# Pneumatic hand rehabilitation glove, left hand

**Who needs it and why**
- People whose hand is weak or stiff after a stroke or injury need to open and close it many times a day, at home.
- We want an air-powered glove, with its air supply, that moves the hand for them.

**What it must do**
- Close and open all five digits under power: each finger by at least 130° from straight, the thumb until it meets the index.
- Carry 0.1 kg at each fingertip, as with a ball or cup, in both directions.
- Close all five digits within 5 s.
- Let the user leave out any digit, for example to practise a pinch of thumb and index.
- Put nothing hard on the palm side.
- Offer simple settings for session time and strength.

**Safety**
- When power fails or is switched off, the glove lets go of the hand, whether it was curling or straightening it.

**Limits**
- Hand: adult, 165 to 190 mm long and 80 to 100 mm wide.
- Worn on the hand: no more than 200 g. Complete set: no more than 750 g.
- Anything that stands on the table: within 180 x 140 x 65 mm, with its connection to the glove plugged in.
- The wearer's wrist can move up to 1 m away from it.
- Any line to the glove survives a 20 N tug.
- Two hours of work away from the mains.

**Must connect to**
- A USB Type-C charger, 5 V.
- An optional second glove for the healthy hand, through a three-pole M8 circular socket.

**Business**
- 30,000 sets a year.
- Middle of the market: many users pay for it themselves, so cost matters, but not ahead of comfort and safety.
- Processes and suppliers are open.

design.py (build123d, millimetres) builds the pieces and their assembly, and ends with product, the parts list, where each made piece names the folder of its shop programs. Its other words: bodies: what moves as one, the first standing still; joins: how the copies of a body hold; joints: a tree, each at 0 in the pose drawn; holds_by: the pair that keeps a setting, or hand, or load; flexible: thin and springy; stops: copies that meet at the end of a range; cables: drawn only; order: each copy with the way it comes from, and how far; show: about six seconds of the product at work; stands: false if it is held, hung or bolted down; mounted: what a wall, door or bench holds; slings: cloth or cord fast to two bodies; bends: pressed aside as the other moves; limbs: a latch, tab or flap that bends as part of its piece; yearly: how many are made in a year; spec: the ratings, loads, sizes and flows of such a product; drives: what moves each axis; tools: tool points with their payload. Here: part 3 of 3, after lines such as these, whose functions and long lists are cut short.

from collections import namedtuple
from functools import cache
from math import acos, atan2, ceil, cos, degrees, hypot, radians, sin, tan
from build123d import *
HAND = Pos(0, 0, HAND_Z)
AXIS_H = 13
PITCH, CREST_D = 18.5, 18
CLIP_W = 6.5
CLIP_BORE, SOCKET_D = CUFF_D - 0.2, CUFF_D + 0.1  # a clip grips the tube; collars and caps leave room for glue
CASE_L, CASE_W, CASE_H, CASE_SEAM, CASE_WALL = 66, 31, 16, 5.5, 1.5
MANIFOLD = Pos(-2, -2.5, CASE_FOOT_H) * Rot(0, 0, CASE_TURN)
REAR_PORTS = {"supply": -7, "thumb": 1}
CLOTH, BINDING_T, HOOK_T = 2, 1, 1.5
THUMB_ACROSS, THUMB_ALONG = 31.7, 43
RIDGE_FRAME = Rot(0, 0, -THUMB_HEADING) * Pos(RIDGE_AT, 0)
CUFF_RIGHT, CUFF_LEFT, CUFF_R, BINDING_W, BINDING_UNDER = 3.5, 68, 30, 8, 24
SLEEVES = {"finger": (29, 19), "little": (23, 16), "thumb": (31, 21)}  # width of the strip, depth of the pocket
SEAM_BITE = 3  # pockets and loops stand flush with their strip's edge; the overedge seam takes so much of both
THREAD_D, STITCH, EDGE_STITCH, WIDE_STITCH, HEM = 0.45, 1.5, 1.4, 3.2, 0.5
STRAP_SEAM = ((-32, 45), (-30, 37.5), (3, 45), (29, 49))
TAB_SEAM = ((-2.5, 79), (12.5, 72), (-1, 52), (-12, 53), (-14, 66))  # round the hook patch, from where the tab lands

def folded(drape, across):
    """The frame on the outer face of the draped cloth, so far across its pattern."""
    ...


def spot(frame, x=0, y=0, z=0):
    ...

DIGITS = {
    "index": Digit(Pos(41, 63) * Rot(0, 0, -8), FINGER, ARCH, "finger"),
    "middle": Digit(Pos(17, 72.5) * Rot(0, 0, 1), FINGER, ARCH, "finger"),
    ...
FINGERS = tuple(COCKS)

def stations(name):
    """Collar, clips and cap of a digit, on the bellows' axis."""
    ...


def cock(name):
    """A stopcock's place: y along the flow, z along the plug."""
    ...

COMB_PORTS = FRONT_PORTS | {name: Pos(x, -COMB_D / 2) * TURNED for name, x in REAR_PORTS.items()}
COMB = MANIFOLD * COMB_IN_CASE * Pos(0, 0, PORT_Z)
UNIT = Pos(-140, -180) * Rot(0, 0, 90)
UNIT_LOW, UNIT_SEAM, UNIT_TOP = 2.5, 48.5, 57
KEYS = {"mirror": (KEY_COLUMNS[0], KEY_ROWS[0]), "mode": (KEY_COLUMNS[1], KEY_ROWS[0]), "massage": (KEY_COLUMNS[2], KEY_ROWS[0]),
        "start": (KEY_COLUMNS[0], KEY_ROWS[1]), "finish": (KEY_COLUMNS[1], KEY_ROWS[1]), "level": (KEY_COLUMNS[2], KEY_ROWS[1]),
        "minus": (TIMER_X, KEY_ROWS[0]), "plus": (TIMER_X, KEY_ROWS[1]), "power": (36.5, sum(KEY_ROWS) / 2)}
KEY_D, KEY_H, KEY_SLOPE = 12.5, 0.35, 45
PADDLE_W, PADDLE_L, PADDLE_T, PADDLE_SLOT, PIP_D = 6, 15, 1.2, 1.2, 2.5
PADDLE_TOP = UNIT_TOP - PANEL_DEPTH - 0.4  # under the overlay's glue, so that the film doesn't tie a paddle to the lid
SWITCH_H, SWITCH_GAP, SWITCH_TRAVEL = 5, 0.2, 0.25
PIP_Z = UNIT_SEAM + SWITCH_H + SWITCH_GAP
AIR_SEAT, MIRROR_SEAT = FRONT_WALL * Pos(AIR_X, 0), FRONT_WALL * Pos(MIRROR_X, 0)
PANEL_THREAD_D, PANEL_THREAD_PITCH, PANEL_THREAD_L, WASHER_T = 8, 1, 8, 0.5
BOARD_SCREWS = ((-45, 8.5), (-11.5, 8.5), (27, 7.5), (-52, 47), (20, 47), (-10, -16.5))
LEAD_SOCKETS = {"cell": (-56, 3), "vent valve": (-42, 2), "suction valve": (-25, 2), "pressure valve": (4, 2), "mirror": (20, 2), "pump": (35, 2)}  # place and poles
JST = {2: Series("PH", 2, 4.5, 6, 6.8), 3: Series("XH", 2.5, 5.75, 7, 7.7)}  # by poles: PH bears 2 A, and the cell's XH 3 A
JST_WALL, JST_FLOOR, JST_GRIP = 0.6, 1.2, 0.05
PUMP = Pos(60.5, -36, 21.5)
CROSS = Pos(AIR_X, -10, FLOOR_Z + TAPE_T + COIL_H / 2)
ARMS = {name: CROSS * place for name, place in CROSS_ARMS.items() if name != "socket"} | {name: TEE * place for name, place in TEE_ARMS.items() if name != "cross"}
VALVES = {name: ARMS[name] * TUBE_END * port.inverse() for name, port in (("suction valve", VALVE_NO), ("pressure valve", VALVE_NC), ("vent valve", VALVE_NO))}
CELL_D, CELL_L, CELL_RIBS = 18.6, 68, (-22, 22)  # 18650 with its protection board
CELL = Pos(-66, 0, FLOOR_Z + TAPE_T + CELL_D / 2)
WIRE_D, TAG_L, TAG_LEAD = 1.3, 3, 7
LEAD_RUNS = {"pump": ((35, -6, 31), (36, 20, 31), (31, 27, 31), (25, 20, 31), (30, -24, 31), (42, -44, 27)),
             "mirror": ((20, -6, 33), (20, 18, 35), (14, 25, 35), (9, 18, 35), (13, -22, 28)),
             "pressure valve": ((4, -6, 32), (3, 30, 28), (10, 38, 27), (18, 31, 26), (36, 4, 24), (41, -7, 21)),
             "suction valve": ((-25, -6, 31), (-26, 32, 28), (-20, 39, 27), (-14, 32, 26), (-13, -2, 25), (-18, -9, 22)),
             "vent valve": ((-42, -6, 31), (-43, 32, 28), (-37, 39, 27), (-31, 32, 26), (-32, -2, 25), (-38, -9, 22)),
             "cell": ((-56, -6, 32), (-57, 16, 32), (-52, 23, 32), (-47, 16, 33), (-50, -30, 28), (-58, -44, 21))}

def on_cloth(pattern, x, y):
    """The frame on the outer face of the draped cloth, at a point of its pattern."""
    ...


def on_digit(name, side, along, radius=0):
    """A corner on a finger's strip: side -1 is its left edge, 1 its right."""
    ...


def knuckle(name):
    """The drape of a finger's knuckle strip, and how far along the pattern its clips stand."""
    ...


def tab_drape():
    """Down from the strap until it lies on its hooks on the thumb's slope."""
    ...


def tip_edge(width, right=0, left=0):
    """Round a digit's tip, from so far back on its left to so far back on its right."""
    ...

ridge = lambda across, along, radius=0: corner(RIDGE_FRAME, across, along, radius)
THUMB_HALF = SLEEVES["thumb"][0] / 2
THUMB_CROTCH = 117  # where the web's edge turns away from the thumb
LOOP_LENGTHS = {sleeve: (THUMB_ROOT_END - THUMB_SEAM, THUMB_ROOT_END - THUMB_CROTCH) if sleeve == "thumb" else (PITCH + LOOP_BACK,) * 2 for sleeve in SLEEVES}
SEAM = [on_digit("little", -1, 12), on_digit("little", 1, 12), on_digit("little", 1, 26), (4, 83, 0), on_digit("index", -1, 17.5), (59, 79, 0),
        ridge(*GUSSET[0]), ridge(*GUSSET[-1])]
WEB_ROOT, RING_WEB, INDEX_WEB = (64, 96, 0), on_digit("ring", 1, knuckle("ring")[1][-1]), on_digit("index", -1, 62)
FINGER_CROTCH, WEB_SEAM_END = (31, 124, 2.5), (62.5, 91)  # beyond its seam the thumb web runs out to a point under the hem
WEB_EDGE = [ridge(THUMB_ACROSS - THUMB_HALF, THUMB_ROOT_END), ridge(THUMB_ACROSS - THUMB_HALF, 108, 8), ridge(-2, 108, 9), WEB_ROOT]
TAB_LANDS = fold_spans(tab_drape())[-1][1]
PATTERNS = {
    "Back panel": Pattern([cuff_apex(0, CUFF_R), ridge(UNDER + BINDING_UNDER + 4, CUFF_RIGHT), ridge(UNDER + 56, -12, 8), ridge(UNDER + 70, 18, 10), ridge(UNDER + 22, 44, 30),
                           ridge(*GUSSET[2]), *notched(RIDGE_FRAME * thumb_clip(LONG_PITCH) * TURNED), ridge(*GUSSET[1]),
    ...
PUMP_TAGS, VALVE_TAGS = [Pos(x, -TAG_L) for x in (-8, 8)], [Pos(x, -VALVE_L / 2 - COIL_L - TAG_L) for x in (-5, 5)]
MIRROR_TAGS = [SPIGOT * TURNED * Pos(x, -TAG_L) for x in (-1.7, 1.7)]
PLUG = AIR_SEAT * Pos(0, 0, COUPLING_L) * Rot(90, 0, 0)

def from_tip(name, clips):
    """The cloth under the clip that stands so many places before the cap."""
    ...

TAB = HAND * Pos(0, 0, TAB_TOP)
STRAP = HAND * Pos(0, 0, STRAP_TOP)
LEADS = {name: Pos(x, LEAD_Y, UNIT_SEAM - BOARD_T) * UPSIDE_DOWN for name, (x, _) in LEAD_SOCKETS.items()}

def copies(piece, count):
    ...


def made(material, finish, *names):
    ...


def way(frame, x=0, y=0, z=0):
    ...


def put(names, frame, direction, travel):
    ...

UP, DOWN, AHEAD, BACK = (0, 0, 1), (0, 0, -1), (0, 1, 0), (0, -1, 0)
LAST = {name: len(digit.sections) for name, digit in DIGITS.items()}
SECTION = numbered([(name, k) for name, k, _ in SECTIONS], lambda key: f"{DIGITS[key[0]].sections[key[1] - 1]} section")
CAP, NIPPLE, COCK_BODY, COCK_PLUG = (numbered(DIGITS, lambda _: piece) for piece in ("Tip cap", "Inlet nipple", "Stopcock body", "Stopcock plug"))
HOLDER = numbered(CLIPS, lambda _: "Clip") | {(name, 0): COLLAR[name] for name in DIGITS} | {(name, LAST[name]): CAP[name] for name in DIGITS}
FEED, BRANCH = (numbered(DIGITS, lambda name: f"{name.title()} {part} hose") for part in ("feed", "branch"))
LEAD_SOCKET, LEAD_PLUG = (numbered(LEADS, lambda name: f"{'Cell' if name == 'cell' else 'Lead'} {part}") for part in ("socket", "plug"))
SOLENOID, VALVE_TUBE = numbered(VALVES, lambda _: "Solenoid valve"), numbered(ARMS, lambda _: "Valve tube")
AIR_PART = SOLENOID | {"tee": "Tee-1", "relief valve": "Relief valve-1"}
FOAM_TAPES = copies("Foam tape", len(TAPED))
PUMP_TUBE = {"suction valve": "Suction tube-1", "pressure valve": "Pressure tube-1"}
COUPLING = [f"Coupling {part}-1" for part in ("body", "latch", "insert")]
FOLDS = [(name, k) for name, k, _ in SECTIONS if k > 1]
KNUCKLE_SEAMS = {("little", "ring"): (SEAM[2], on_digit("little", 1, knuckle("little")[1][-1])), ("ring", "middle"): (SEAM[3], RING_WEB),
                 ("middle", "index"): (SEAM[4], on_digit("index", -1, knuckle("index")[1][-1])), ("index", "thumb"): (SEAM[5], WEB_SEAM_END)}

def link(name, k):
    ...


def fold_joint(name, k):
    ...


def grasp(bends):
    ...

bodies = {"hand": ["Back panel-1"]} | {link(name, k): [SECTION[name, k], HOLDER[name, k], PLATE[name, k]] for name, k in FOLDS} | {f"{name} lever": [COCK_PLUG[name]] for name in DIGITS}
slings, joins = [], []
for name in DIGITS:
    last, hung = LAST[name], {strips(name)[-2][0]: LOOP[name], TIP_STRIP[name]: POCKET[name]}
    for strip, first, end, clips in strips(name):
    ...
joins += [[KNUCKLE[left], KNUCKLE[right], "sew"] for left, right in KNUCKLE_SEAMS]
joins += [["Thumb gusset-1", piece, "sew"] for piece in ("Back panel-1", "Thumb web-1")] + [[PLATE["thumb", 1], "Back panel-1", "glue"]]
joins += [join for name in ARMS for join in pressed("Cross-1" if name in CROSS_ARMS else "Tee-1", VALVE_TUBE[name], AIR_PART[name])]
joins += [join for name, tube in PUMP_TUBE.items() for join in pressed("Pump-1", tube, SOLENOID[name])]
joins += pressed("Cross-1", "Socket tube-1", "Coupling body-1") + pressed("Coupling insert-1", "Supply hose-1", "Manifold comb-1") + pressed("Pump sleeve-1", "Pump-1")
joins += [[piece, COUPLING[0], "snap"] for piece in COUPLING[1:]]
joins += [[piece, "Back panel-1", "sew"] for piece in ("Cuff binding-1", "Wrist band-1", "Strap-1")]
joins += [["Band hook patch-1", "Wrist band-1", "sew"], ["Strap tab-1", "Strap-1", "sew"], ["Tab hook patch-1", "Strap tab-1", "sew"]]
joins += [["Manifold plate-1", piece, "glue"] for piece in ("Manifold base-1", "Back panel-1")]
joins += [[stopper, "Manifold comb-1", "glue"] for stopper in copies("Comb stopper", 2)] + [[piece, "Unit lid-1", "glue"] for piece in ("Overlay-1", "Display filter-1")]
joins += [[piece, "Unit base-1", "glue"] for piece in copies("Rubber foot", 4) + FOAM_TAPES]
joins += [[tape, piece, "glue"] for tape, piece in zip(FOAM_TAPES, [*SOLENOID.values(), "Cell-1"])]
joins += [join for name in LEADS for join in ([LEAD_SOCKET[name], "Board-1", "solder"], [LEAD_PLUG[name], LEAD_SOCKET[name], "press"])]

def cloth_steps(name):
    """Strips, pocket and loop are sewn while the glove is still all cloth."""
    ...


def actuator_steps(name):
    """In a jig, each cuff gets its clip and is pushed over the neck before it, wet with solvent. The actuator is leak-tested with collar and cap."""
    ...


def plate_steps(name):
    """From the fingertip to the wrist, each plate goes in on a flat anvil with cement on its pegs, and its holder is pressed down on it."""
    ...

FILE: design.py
order = [
    {"put": ["Back panel-1"]},
    put("Cuff binding-1", RIDGE_FRAME, BACK, 25),
    {"group": "wrist band", "steps": [{"put": ["Wrist band-1"]}, put("Band hook patch-1", HAND, UP, 40)]}, put("@wrist band", HAND, DOWN, 30),
    *[step for name in DIGITS for step in cloth_steps(name)],
    {"group": "strap", "steps": [{"put": ["Strap tab-1"]}, put("Tab hook patch-1", HAND, DOWN, 15), put("Strap-1", HAND, UP, 15)]}, put("@strap", HAND, UP, 60),
    *[step for name in DIGITS for step in actuator_steps(name) + plate_steps(name)],
    {"group": "manifold", "steps": [
        {"put": ["Manifold comb-1"]},
        put("Comb stopper-1", COMB, (-1, 0, 0), 6), put("Comb stopper-2", COMB, (1, 0, 0), 6),
        *[put(FEED[name], COMB * COMB_PORTS[name], AHEAD, 8) for name in DIGITS],
        put("Supply hose-1", COMB, BACK, 8),
        put("Manifold base-1", HAND, DOWN, 15), put("Manifold cover-1", HAND, UP, 20),
        put(copies("Manifold screw", 2), HAND, DOWN, 12),
        *[put(pieces, cock(name), AHEAD, 8) for name in DIGITS for pieces in ([COCK_BODY[name], COCK_PLUG[name]], BRANCH[name])]]},
    {"put": ["@manifold"], "path": [way(HAND, y=-8), way(HAND, z=2), way(HAND, y=-45), way(HAND, z=40)]},
    {"put": ["Manifold plate-1"], "path": [way(HAND, z=-5), way(HAND, y=-50)]},
    {"group": "pump unit", "steps": [
        {"put": ["Unit base-1"]},
        put(COUPLING, UNIT * AIR_SEAT, UP, 20), put("Mirror socket-1", UNIT * AIR_SEAT, UP, 20),
        *[put(copies(piece, 2), UNIT * AIR_SEAT, DOWN, 15) for piece in ("Wave washer", "Panel nut")],
        put(FOAM_TAPES, UNIT, UP, 45), put("Cell-1", UNIT, UP, 45),
        {"group": "air circuit", "steps": [
            {"put": ["Cross-1"]},
            *[put(piece[name], UNIT * place, AHEAD, 10) for name, place in ARMS.items() for piece in (VALVE_TUBE, AIR_PART)],
            put("Socket tube-1", UNIT, BACK, 10), *[put(tube, UNIT, AHEAD, 8) for tube in PUMP_TUBE.values()],
            put("Pump-1", UNIT, BACK, 10), put("Pump sleeve-1", UNIT, BACK, 35)]},
        {"put": ["@air circuit"], "path": [way(UNIT, 0, 7), way(UNIT, 0, 0, 45)]},
        {"group": "lid", "steps": [
            {"put": ["Unit lid-1"]},
            put("Display filter-1", UNIT, UP, 10), put("Overlay-1", UNIT, UP, 10),
            {"group": "board", "steps": [{"put": ["Board-1"]}, put(list(LEAD_SOCKET.values()), UNIT, DOWN, 10)]}, put("@board", UNIT, DOWN, 15),
            put(copies("Board screw", len(BOARD_SCREWS)), UNIT, DOWN, 12), put(list(LEAD_PLUG.values()), UNIT, DOWN, 10)]},
        put("@lid", UNIT, UP, 25), put(copies("Case screw", 4), UNIT, DOWN, 45), put(copies("Rubber foot", 4), UNIT, DOWN, 8)]},
    put("@pump unit", UNIT * PLUG, BACK, 12),
]


def lead(name, pole, colour, tag):
    """A wire from its pole in a plug, round its loop, to a solder tag, which it meets from the front."""
    poles = LEAD_SOCKETS[name][1]
    plug = UNIT * LEADS[name] * Pos((pole - (poles - 1) / 2) * JST[poles].pitch, 0, JST_FLOOR + JST[poles].plug_h)
    loop = [["hand", spot(UNIT, x, y, z - 1.5 * pole)] for x, y, z in LEAD_RUNS[name]]
    ends = [["hand", spot(UNIT * tag, y=-TAG_LEAD, z=2)], ["hand", spot(UNIT * tag), way(UNIT * tag, *AHEAD)]]
    return {"d": WIRE_D, "finish": f"{colour} plastic", "through": [["hand", spot(plug), way(plug, *UP)], *loop, *ends]}


def seam_path(corners):
    points, radii = [corner[:2] for corner in corners], [radius for corner in corners[1:-1] for radius in corner[2:] if radius]
    return FilletPolyline(*points, radius=radii) if radii else Polyline(*points)


def beside(path, share, inset):
    """The point that lies inset to the right of a path."""
    return path @ share + (path % share).cross(Vector(0, 0, inset))


def zigzag(surface, corners, width, colour, inset=0, body=lambda x, y: "hand", z=THREAD_D / 2):
    """A seam that runs inset to the right of a pattern's corners; surface places the pattern's points."""
    path = seam_path(corners)
    count = round(path.length / STITCH)
    stitches = [beside(path, k / count, inset + width / 2 * (-1) ** k) for k in range(count + 1)]
    return {"d": THREAD_D, "finish": f"{colour} fabric", "through": [[body(p.X, p.Y), spot(surface(p.X, p.Y), z=z)] for p in stitches]}


def draped(name, place=HAND):
    return lambda x, y: place * on_cloth(PATTERNS[name], x, y)


def edge_seams(name):
    """An overedge seam up one edge of a digit, round its tip and down the other: its looper thread wraps the edge and bites into strip and wall, and its needle thread lies in a row beside it."""
    sleeve, frame = DIGITS[name].sleeve, from_tip(name, 2)
    right, left = LOOP_LENGTHS[sleeve]
    corners = tip_edge(SLEEVES[sleeve][0], *((right, left) if name == "thumb" else (2 * PITCH, 2 * PITCH)))
    path, body = seam_path(corners), lambda x, y: link(name, LAST[name] - 2 + round(y / PITCH))
    count, looper = 2 * round(path.length / STITCH), []
    for k in range(count + 1):
        point = beside(path, k / count, -THREAD_D / 2 if k % 4 else SEAM_BITE)
        walled = point.Y > -(right if point.X > 0 else left)
        sunk = name == "little" and point.Y > PITCH  # this cap is so near the edge that it presses the thread into the foam
        depth = CLOTH + SEAM_BITE * walled if k % 4 == 2 else THREAD_D * sunk
        looper.append([body(point.X, point.Y), spot(frame, point.X, point.Y, -depth)])
    return [{"d": THREAD_D, "finish": f"{THREAD} fabric", "through": looper}, zigzag(lambda x, y: frame * Pos(x, y), corners, 0, THREAD, SEAM_BITE, body, 0)]


def knuckle_link(name):
    """The link that carries each point of a finger's knuckle strip."""
    seat, clips = DIGITS[name].seat.inverse(), knuckle(name)[1]
    return lambda x, y: link(name, 1 + min(range(len(clips)), key=lambda k: abs(clips[k] - spot(seat, x, y).Y)))


def web_link(x, y):
    across = spot(RIDGE_FRAME.inverse(), x, y).X
    return link("thumb", 1 + round(3 * max(across, 0) / (THUMB_ACROSS - THUMB_HALF + PITCH / 2)))

THREAD, DARK_THREAD = "#e86a00", "#3c3c3c"
seams = [seam for name in DIGITS for seam in edge_seams(name)] + [
    *[zigzag(draped(f"{name.title()} knuckle strip"), run, 2 * SEAM_BITE, THREAD, 0, knuckle_link(name), -CLOTH - THREAD_D / 2) for (name, _), run in KNUCKLE_SEAMS.items()],
    zigzag(draped("Thumb web"), [*WEB_EDGE[:0:-1], ridge(THUMB_ACROSS - THUMB_HALF, THUMB_CROTCH)], EDGE_STITCH, THREAD, HEM, web_link),
    zigzag(draped("Index knuckle strip"), [on_digit("index", 1, knuckle("index")[1][-1]), WEB_ROOT], EDGE_STITCH, THREAD, HEM, knuckle_link("index")),
    zigzag(draped("Middle knuckle strip"), [on_digit("middle", 1, knuckle("middle")[1][-1]), FINGER_CROTCH, INDEX_WEB], EDGE_STITCH, THREAD, HEM, knuckle_link("middle")),
    zigzag(draped("Strap", STRAP), STRAP_SEAM, WIDE_STITCH, THREAD),
    zigzag(lambda x, y: TAB * folded(tab_drape(), TAB_LANDS + x) * Pos(0, y), TAB_SEAM + TAB_SEAM[:1], EDGE_STITCH / 2, THREAD),
    *[zigzag(draped("Back panel"), SEAM[:7], width, DARK_THREAD, inset) for width, inset in ((WIDE_STITCH, 0), (0, -WIDE_STITCH / 2), (0, WIDE_STITCH / 2))],
    zigzag(draped("Cuff binding", HAND * Pos(0, 0, BINDING_T)), [PATTERNS["Cuff binding"].corners[k] for k in (1, 0, -1)], WIDE_STITCH, "#141414", BINDING_W / 2)]
TAGS = {"pump": [PUMP * tag for tag in PUMP_TAGS], **{name: [valve * tag for tag in VALVE_TAGS] for name, valve in VALVES.items()},
        "mirror": [MIRROR_SEAT * tag for tag in MIRROR_TAGS], "cell": [CELL * Pos(0, -CELL_L / 2, z) for z in (2, 0, -2)]}
# Rails: VBUS 5 V 1 A from the USB socket to the charger (TP4056, 0.6 A); VBAT 3.0 to 4.2 V from the cell by the cell lead, whose third wire is its thermistor;
# VSW is VBAT behind the 2 A fuse and the slide switch's transistor, 1.3 A in work, and feeds controller, displays, buzzer and all drives, so that the switch stops them.
# Pump 0.6 A (1.5 A as it starts): Q1 and D1, pump lead. A resettable fuse that holds 0.75 A guards a jammed motor; by its shunt the controller ends a stroke at the level's current.
# Pressure, suction and vent valve 0.22 A each: Q2 and D2, Q3 and D3, Q4 and D4, valve leads. Buzzer: Q5 and D5.
# Mirror socket: a controller input with pull-up, mirror lead; the optional mirror glove that plugs in there is left out
cables = [lead(name, pole, colour, tag) for name, tags in TAGS.items() for pole, (colour, tag) in enumerate(zip(("red", "black", "white"), tags))] + seams

PADDLE_REACH = (PADDLE_W + PADDLE_SLOT) / 2
KEY_SWING = round(degrees(atan2(SWITCH_GAP + SWITCH_TRAVEL, PADDLE_L)), 1)  # ends where the switch bottoms
RESTING = ("middle", "ring", "little")
DARK_CLOTH = ("Back panel", "Thumb gusset", "Cuff binding", "Wrist band", "Band hook patch", "Tab hook patch")
HOSE = {"bought": "silicone hose 4 x 7, cut to length", "material": "silicone", "finish": "black rubber"}
STOPCOCK = "vented plastic stopcock with barbs for 4 mm hose, opens its outlet to the room when shut or half shut, quarter turn with friction seat, -90 to +300 kPa"
QUICK_COUPLING = "quick coupling with thumb latch and O-ring, unvalved, panel mount M8 x 1, for 3 and 4 mm hose"
PANEL_THREAD = [{"male": True, "d": PANEL_THREAD_D, "pitch": PANEL_THREAD_PITCH, "from": [0, 0, 0], "to": [0, 0, -PANEL_THREAD_L]}]
TUBE = {"bought": "silicone tube 3 x 5, cut to length", "material": "silicone", "finish": "#e8e8e0 rubber"}
# A section has 150 mm2. At the relief valve's 90 kPa it pushes with 13.5 N, and at 100 kPa with 15 N: 0.16 and 0.18 N m about the drawn fold.
# At full bend its root swells by 20% at 100 kPa, and by 23% at the 120 kPa at which the pump stalls; a lap of 160 mm2 then bears 0.11 MPa.
# Nothing fixes a digit's length but the wearer's bones, 23.5 mm under the bellows: at full bend the cloth stretches 5.5 mm in each fold, and a section still pushes with 7.5 N.
# Suction of 50 kPa pulls with 7.2 N against the fingertip in its pocket, and so opens the finger with 0.17 N m; the pocket's 30 and more stitches take 0.25 N each. Only the wearer's joints stop it at straight.
# A collar's or cap's rows of pegs take 22 N each at 100 kPa, which is 0.5 MPa in the cement. A snag of 20 N on the supply hose puts 1.4 MPa on the manifold's rear pegs.
# To close by 24 degrees a fold, two digits take 55 ml of free air, in 1.5 s, and all five 120 ml, in 3.3 s.
product = {
    "name": "Pneumatic hand rehabilitation glove",
    "yearly": 30000,
    "pieces": {
        **made("fabric", "#ff7d0a fabric", *PATTERNS, *[f"{sleeve.title()} pocket" for sleeve in SLEEVES]),
        **made("fabric", "#141414 fabric", *DARK_CLOTH),
        **made("foam", "black foam", "Foam tape", "Pump sleeve"),
        **{name: piece | {"flexible": True} for name, piece in made("PVC", "black rubber", "Plain section", "Long section", "Tip section").items()},
        **made("ABS", "black plastic", "Clip", "Tip cap", "Inlet collar", "Thumb collar", "Clip plate", "Anchor plate", "Manifold plate", "Inlet nipple", "Manifold comb", "Comb stopper"),
        **made("ABS", "#ff9500 plastic", "Manifold cover", "Manifold base"),
        **made("ABS", "#efebe4 plastic", "Unit lid", "Unit base"),
        **made("PC", "#d2d3d6 plastic", "Overlay"),
        **made("PC", "#3a0808 plastic", "Display filter"),
        **made("FR4", "green", "Board"),
        **{f"{name.title()} {part} hose": HOSE for name in DIGITS for part in ("feed", "branch")},
        "Supply hose": HOSE,
        "Stopcock body": {"bought": STOPCOCK, "finish": "clear", "material": "PC", "grams": 0.9},
        "Stopcock plug": {"bought": STOPCOCK, "finish": "white plastic", "material": "acetal (POM)", "grams": 1.6},
        **{name: TUBE for name in ("Valve tube", "Suction tube", "Pressure tube", "Socket tube")},
        "Pump": {"bought": "diaphragm air pump with 370 motor 3.7 V 2.2 W, 3 L/min, +120 / -55 kPa", "finish": "steel", "material": "steel", "grams": 65},
        "Solenoid valve": {"bought": "3/2 miniature solenoid air valve, 1.2 mm seat, -70 to +150 kPa, 3.7 V 0.8 W", "finish": "zinc steel", "material": "steel", "grams": 16},
        "Relief valve": {"bought": "spring relief valve with barb for 3 mm tube, opens at 90 kPa, 3 L/min at 100 kPa", "finish": "white plastic", "material": "acetal (POM)", "grams": 1.5},
        "Cross": {"bought": "tube cross for 3 mm bore", "finish": "white plastic", "material": "PP", "grams": 0.5},
        "Tee": {"bought": "tube tee for 3 mm bore", "finish": "white plastic", "material": "PP", "grams": 0.4},
        "Cell": {"bought": "Li-ion cell 18650 3.7 V 2400 mAh with protection board and thermistor", "finish": "#2a6fd6 plastic", "grams": 47},
        **{f"{kind} {part}": {"bought": f"JST {JST[poles].name} {poles}-pole {part}", "finish": "white plastic", "material": "PA6", "grams": 0.2}
           for kind, poles in (("Lead", 2), ("Cell", 3)) for part in ("socket", "plug")},
        "Coupling body": {"bought": QUICK_COUPLING, "finish": "white plastic", "material": "acetal (POM)", "grams": 1.5, "threads": PANEL_THREAD},
        "Coupling latch": {"bought": QUICK_COUPLING, "finish": "steel", "material": "stainless steel 304", "grams": 0.3},
        "Coupling insert": {"bought": QUICK_COUPLING, "finish": "white plastic", "material": "acetal (POM)", "grams": 0.8},
        "Mirror socket": {"bought": "M8 circular panel socket, 3 poles, front mounting M8 x 1", "finish": "nickel", "material": "brass", "grams": 5, "threads": PANEL_THREAD},
        "Wave washer": {"bought": "DIN137 M8"},
        "Panel nut": {"bought": "ISO4035 M8x1"},
        "Rubber foot": {"bought": "FOOT 10x3"},
        "Manifold screw": {"bought": "TAPPING 2.2x6.5"},
        "Board screw": {"bought": "TAPPING 2.9x8"},
        "Case screw": {"bought": "TAPPING 2.9x9.5"},
    },
    "bodies": bodies,
    "joins": joins,
    "joints": [fold_joint(name, k) for name, k in FOLDS] + [
        {"name": f"{name} stopcock", "type": "hinge", "on": "hand", "moves": f"{name} lever", "at": spot(HAND * cock(name)), "axis": way(cock(name), *UP),
         "range": [0, 90], "holds_by": [COCK_PLUG[name], COCK_BODY[name]]} for name in DIGITS],
    "stops": [{"joint": f"{name} stopcock", "at": end, "between": [COCK_PLUG[name], COCK_BODY[name]]} for name in DIGITS for end in (0, 90)],
    "slings": slings,
    "bends": [["Strap-1", COCK_PLUG["little"]]],  # the shut lever pushes the strap's cloth aside
    "limbs": [{"name": f"{key} key", "of": "Unit lid-1", "box": [[x - PADDLE_REACH, y - PADDLE_L, PIP_Z - 0.1], [x + PADDLE_REACH, y + PADDLE_REACH, UNIT_TOP + KEY_H]],
               "at": spot(UNIT, x, y - PADDLE_L, PADDLE_TOP - PADDLE_T / 2), "axis": way(UNIT, -1), "range": [0, KEY_SWING]} for key, (x, y) in KEYS.items()],
    "drives": [{"joint": f"{name} {k}", "by": [HOLDER[name, k - 1], SECTION[name, k]], "rated": 0.16, "peak": 0.18, "speed": 16} for name, k in FOLDS],
    "tools": [{"on": CAP[name], "at": spot(HAND * stations(name)[-1], z=-AXIS_H), "payload_kg": 0.1} for name in DIGITS],
    "cables": cables,
    "order": order,
    "show": [
        {"move": grasp(dict.fromkeys(FINGERS, 24) | {"thumb": 12}), "seconds": 2.2},
        {"move": {f"{name} {k}": 0 for name, k in FOLDS}, "seconds": 1.4},
        {"move": {f"{name} stopcock": 90 for name in RESTING}, "seconds": 0.6},
        {"move": grasp({"index": 22, "thumb": 13}), "seconds": 1.5},
        {"move": {f"{name} {k}": 0 for name, k in FOLDS}, "seconds": 1.2},
        {"move": {f"{name} stopcock": 0 for name in RESTING}, "seconds": 0.5},
    ],
    "stands": False,
    "mounted": ["Back panel-1"],  # the wearer's hand carries the glove, and the pump unit stands on its feet
    "spec": {
        "grams": 675,
        "volts": 3.7, "watts": 4, "run_hours": 2,
        "loads": [{"in": SECTION["index", 2], "bar": 1.2}, {"joint": "index stopcock", "newtons": 30},
                  {"on": HOLDER["index", 4], "newtons": 10, "way": way(stations("index")[4], *UP), "at": spot(HAND * stations("index")[4], z=CLIP_BORE / 2)},
                  {"on": CAP["index"], "newtons": 15, "way": way(stations("index")[-1], *AHEAD), "at": spot(HAND * stations("index")[-1])},
                  {"on": "Manifold base-1", "newtons": 20, "way": UP, "at": spot(HAND * MANIFOLD, REAR_PORTS["supply"], -CASE_W / 2, CASE_SEAM)}],
        "flows": [{"of": "air", "bar": 1.2, "in": spot(UNIT * CROSS), "out": spot(HAND * stations(name)[-2], y=CLIP_W), "bore": 2,
                   "open": {f"{name} stopcock": 0}, "shut": {f"{name} stopcock": 90}} for name in DIGITS],
    },
}
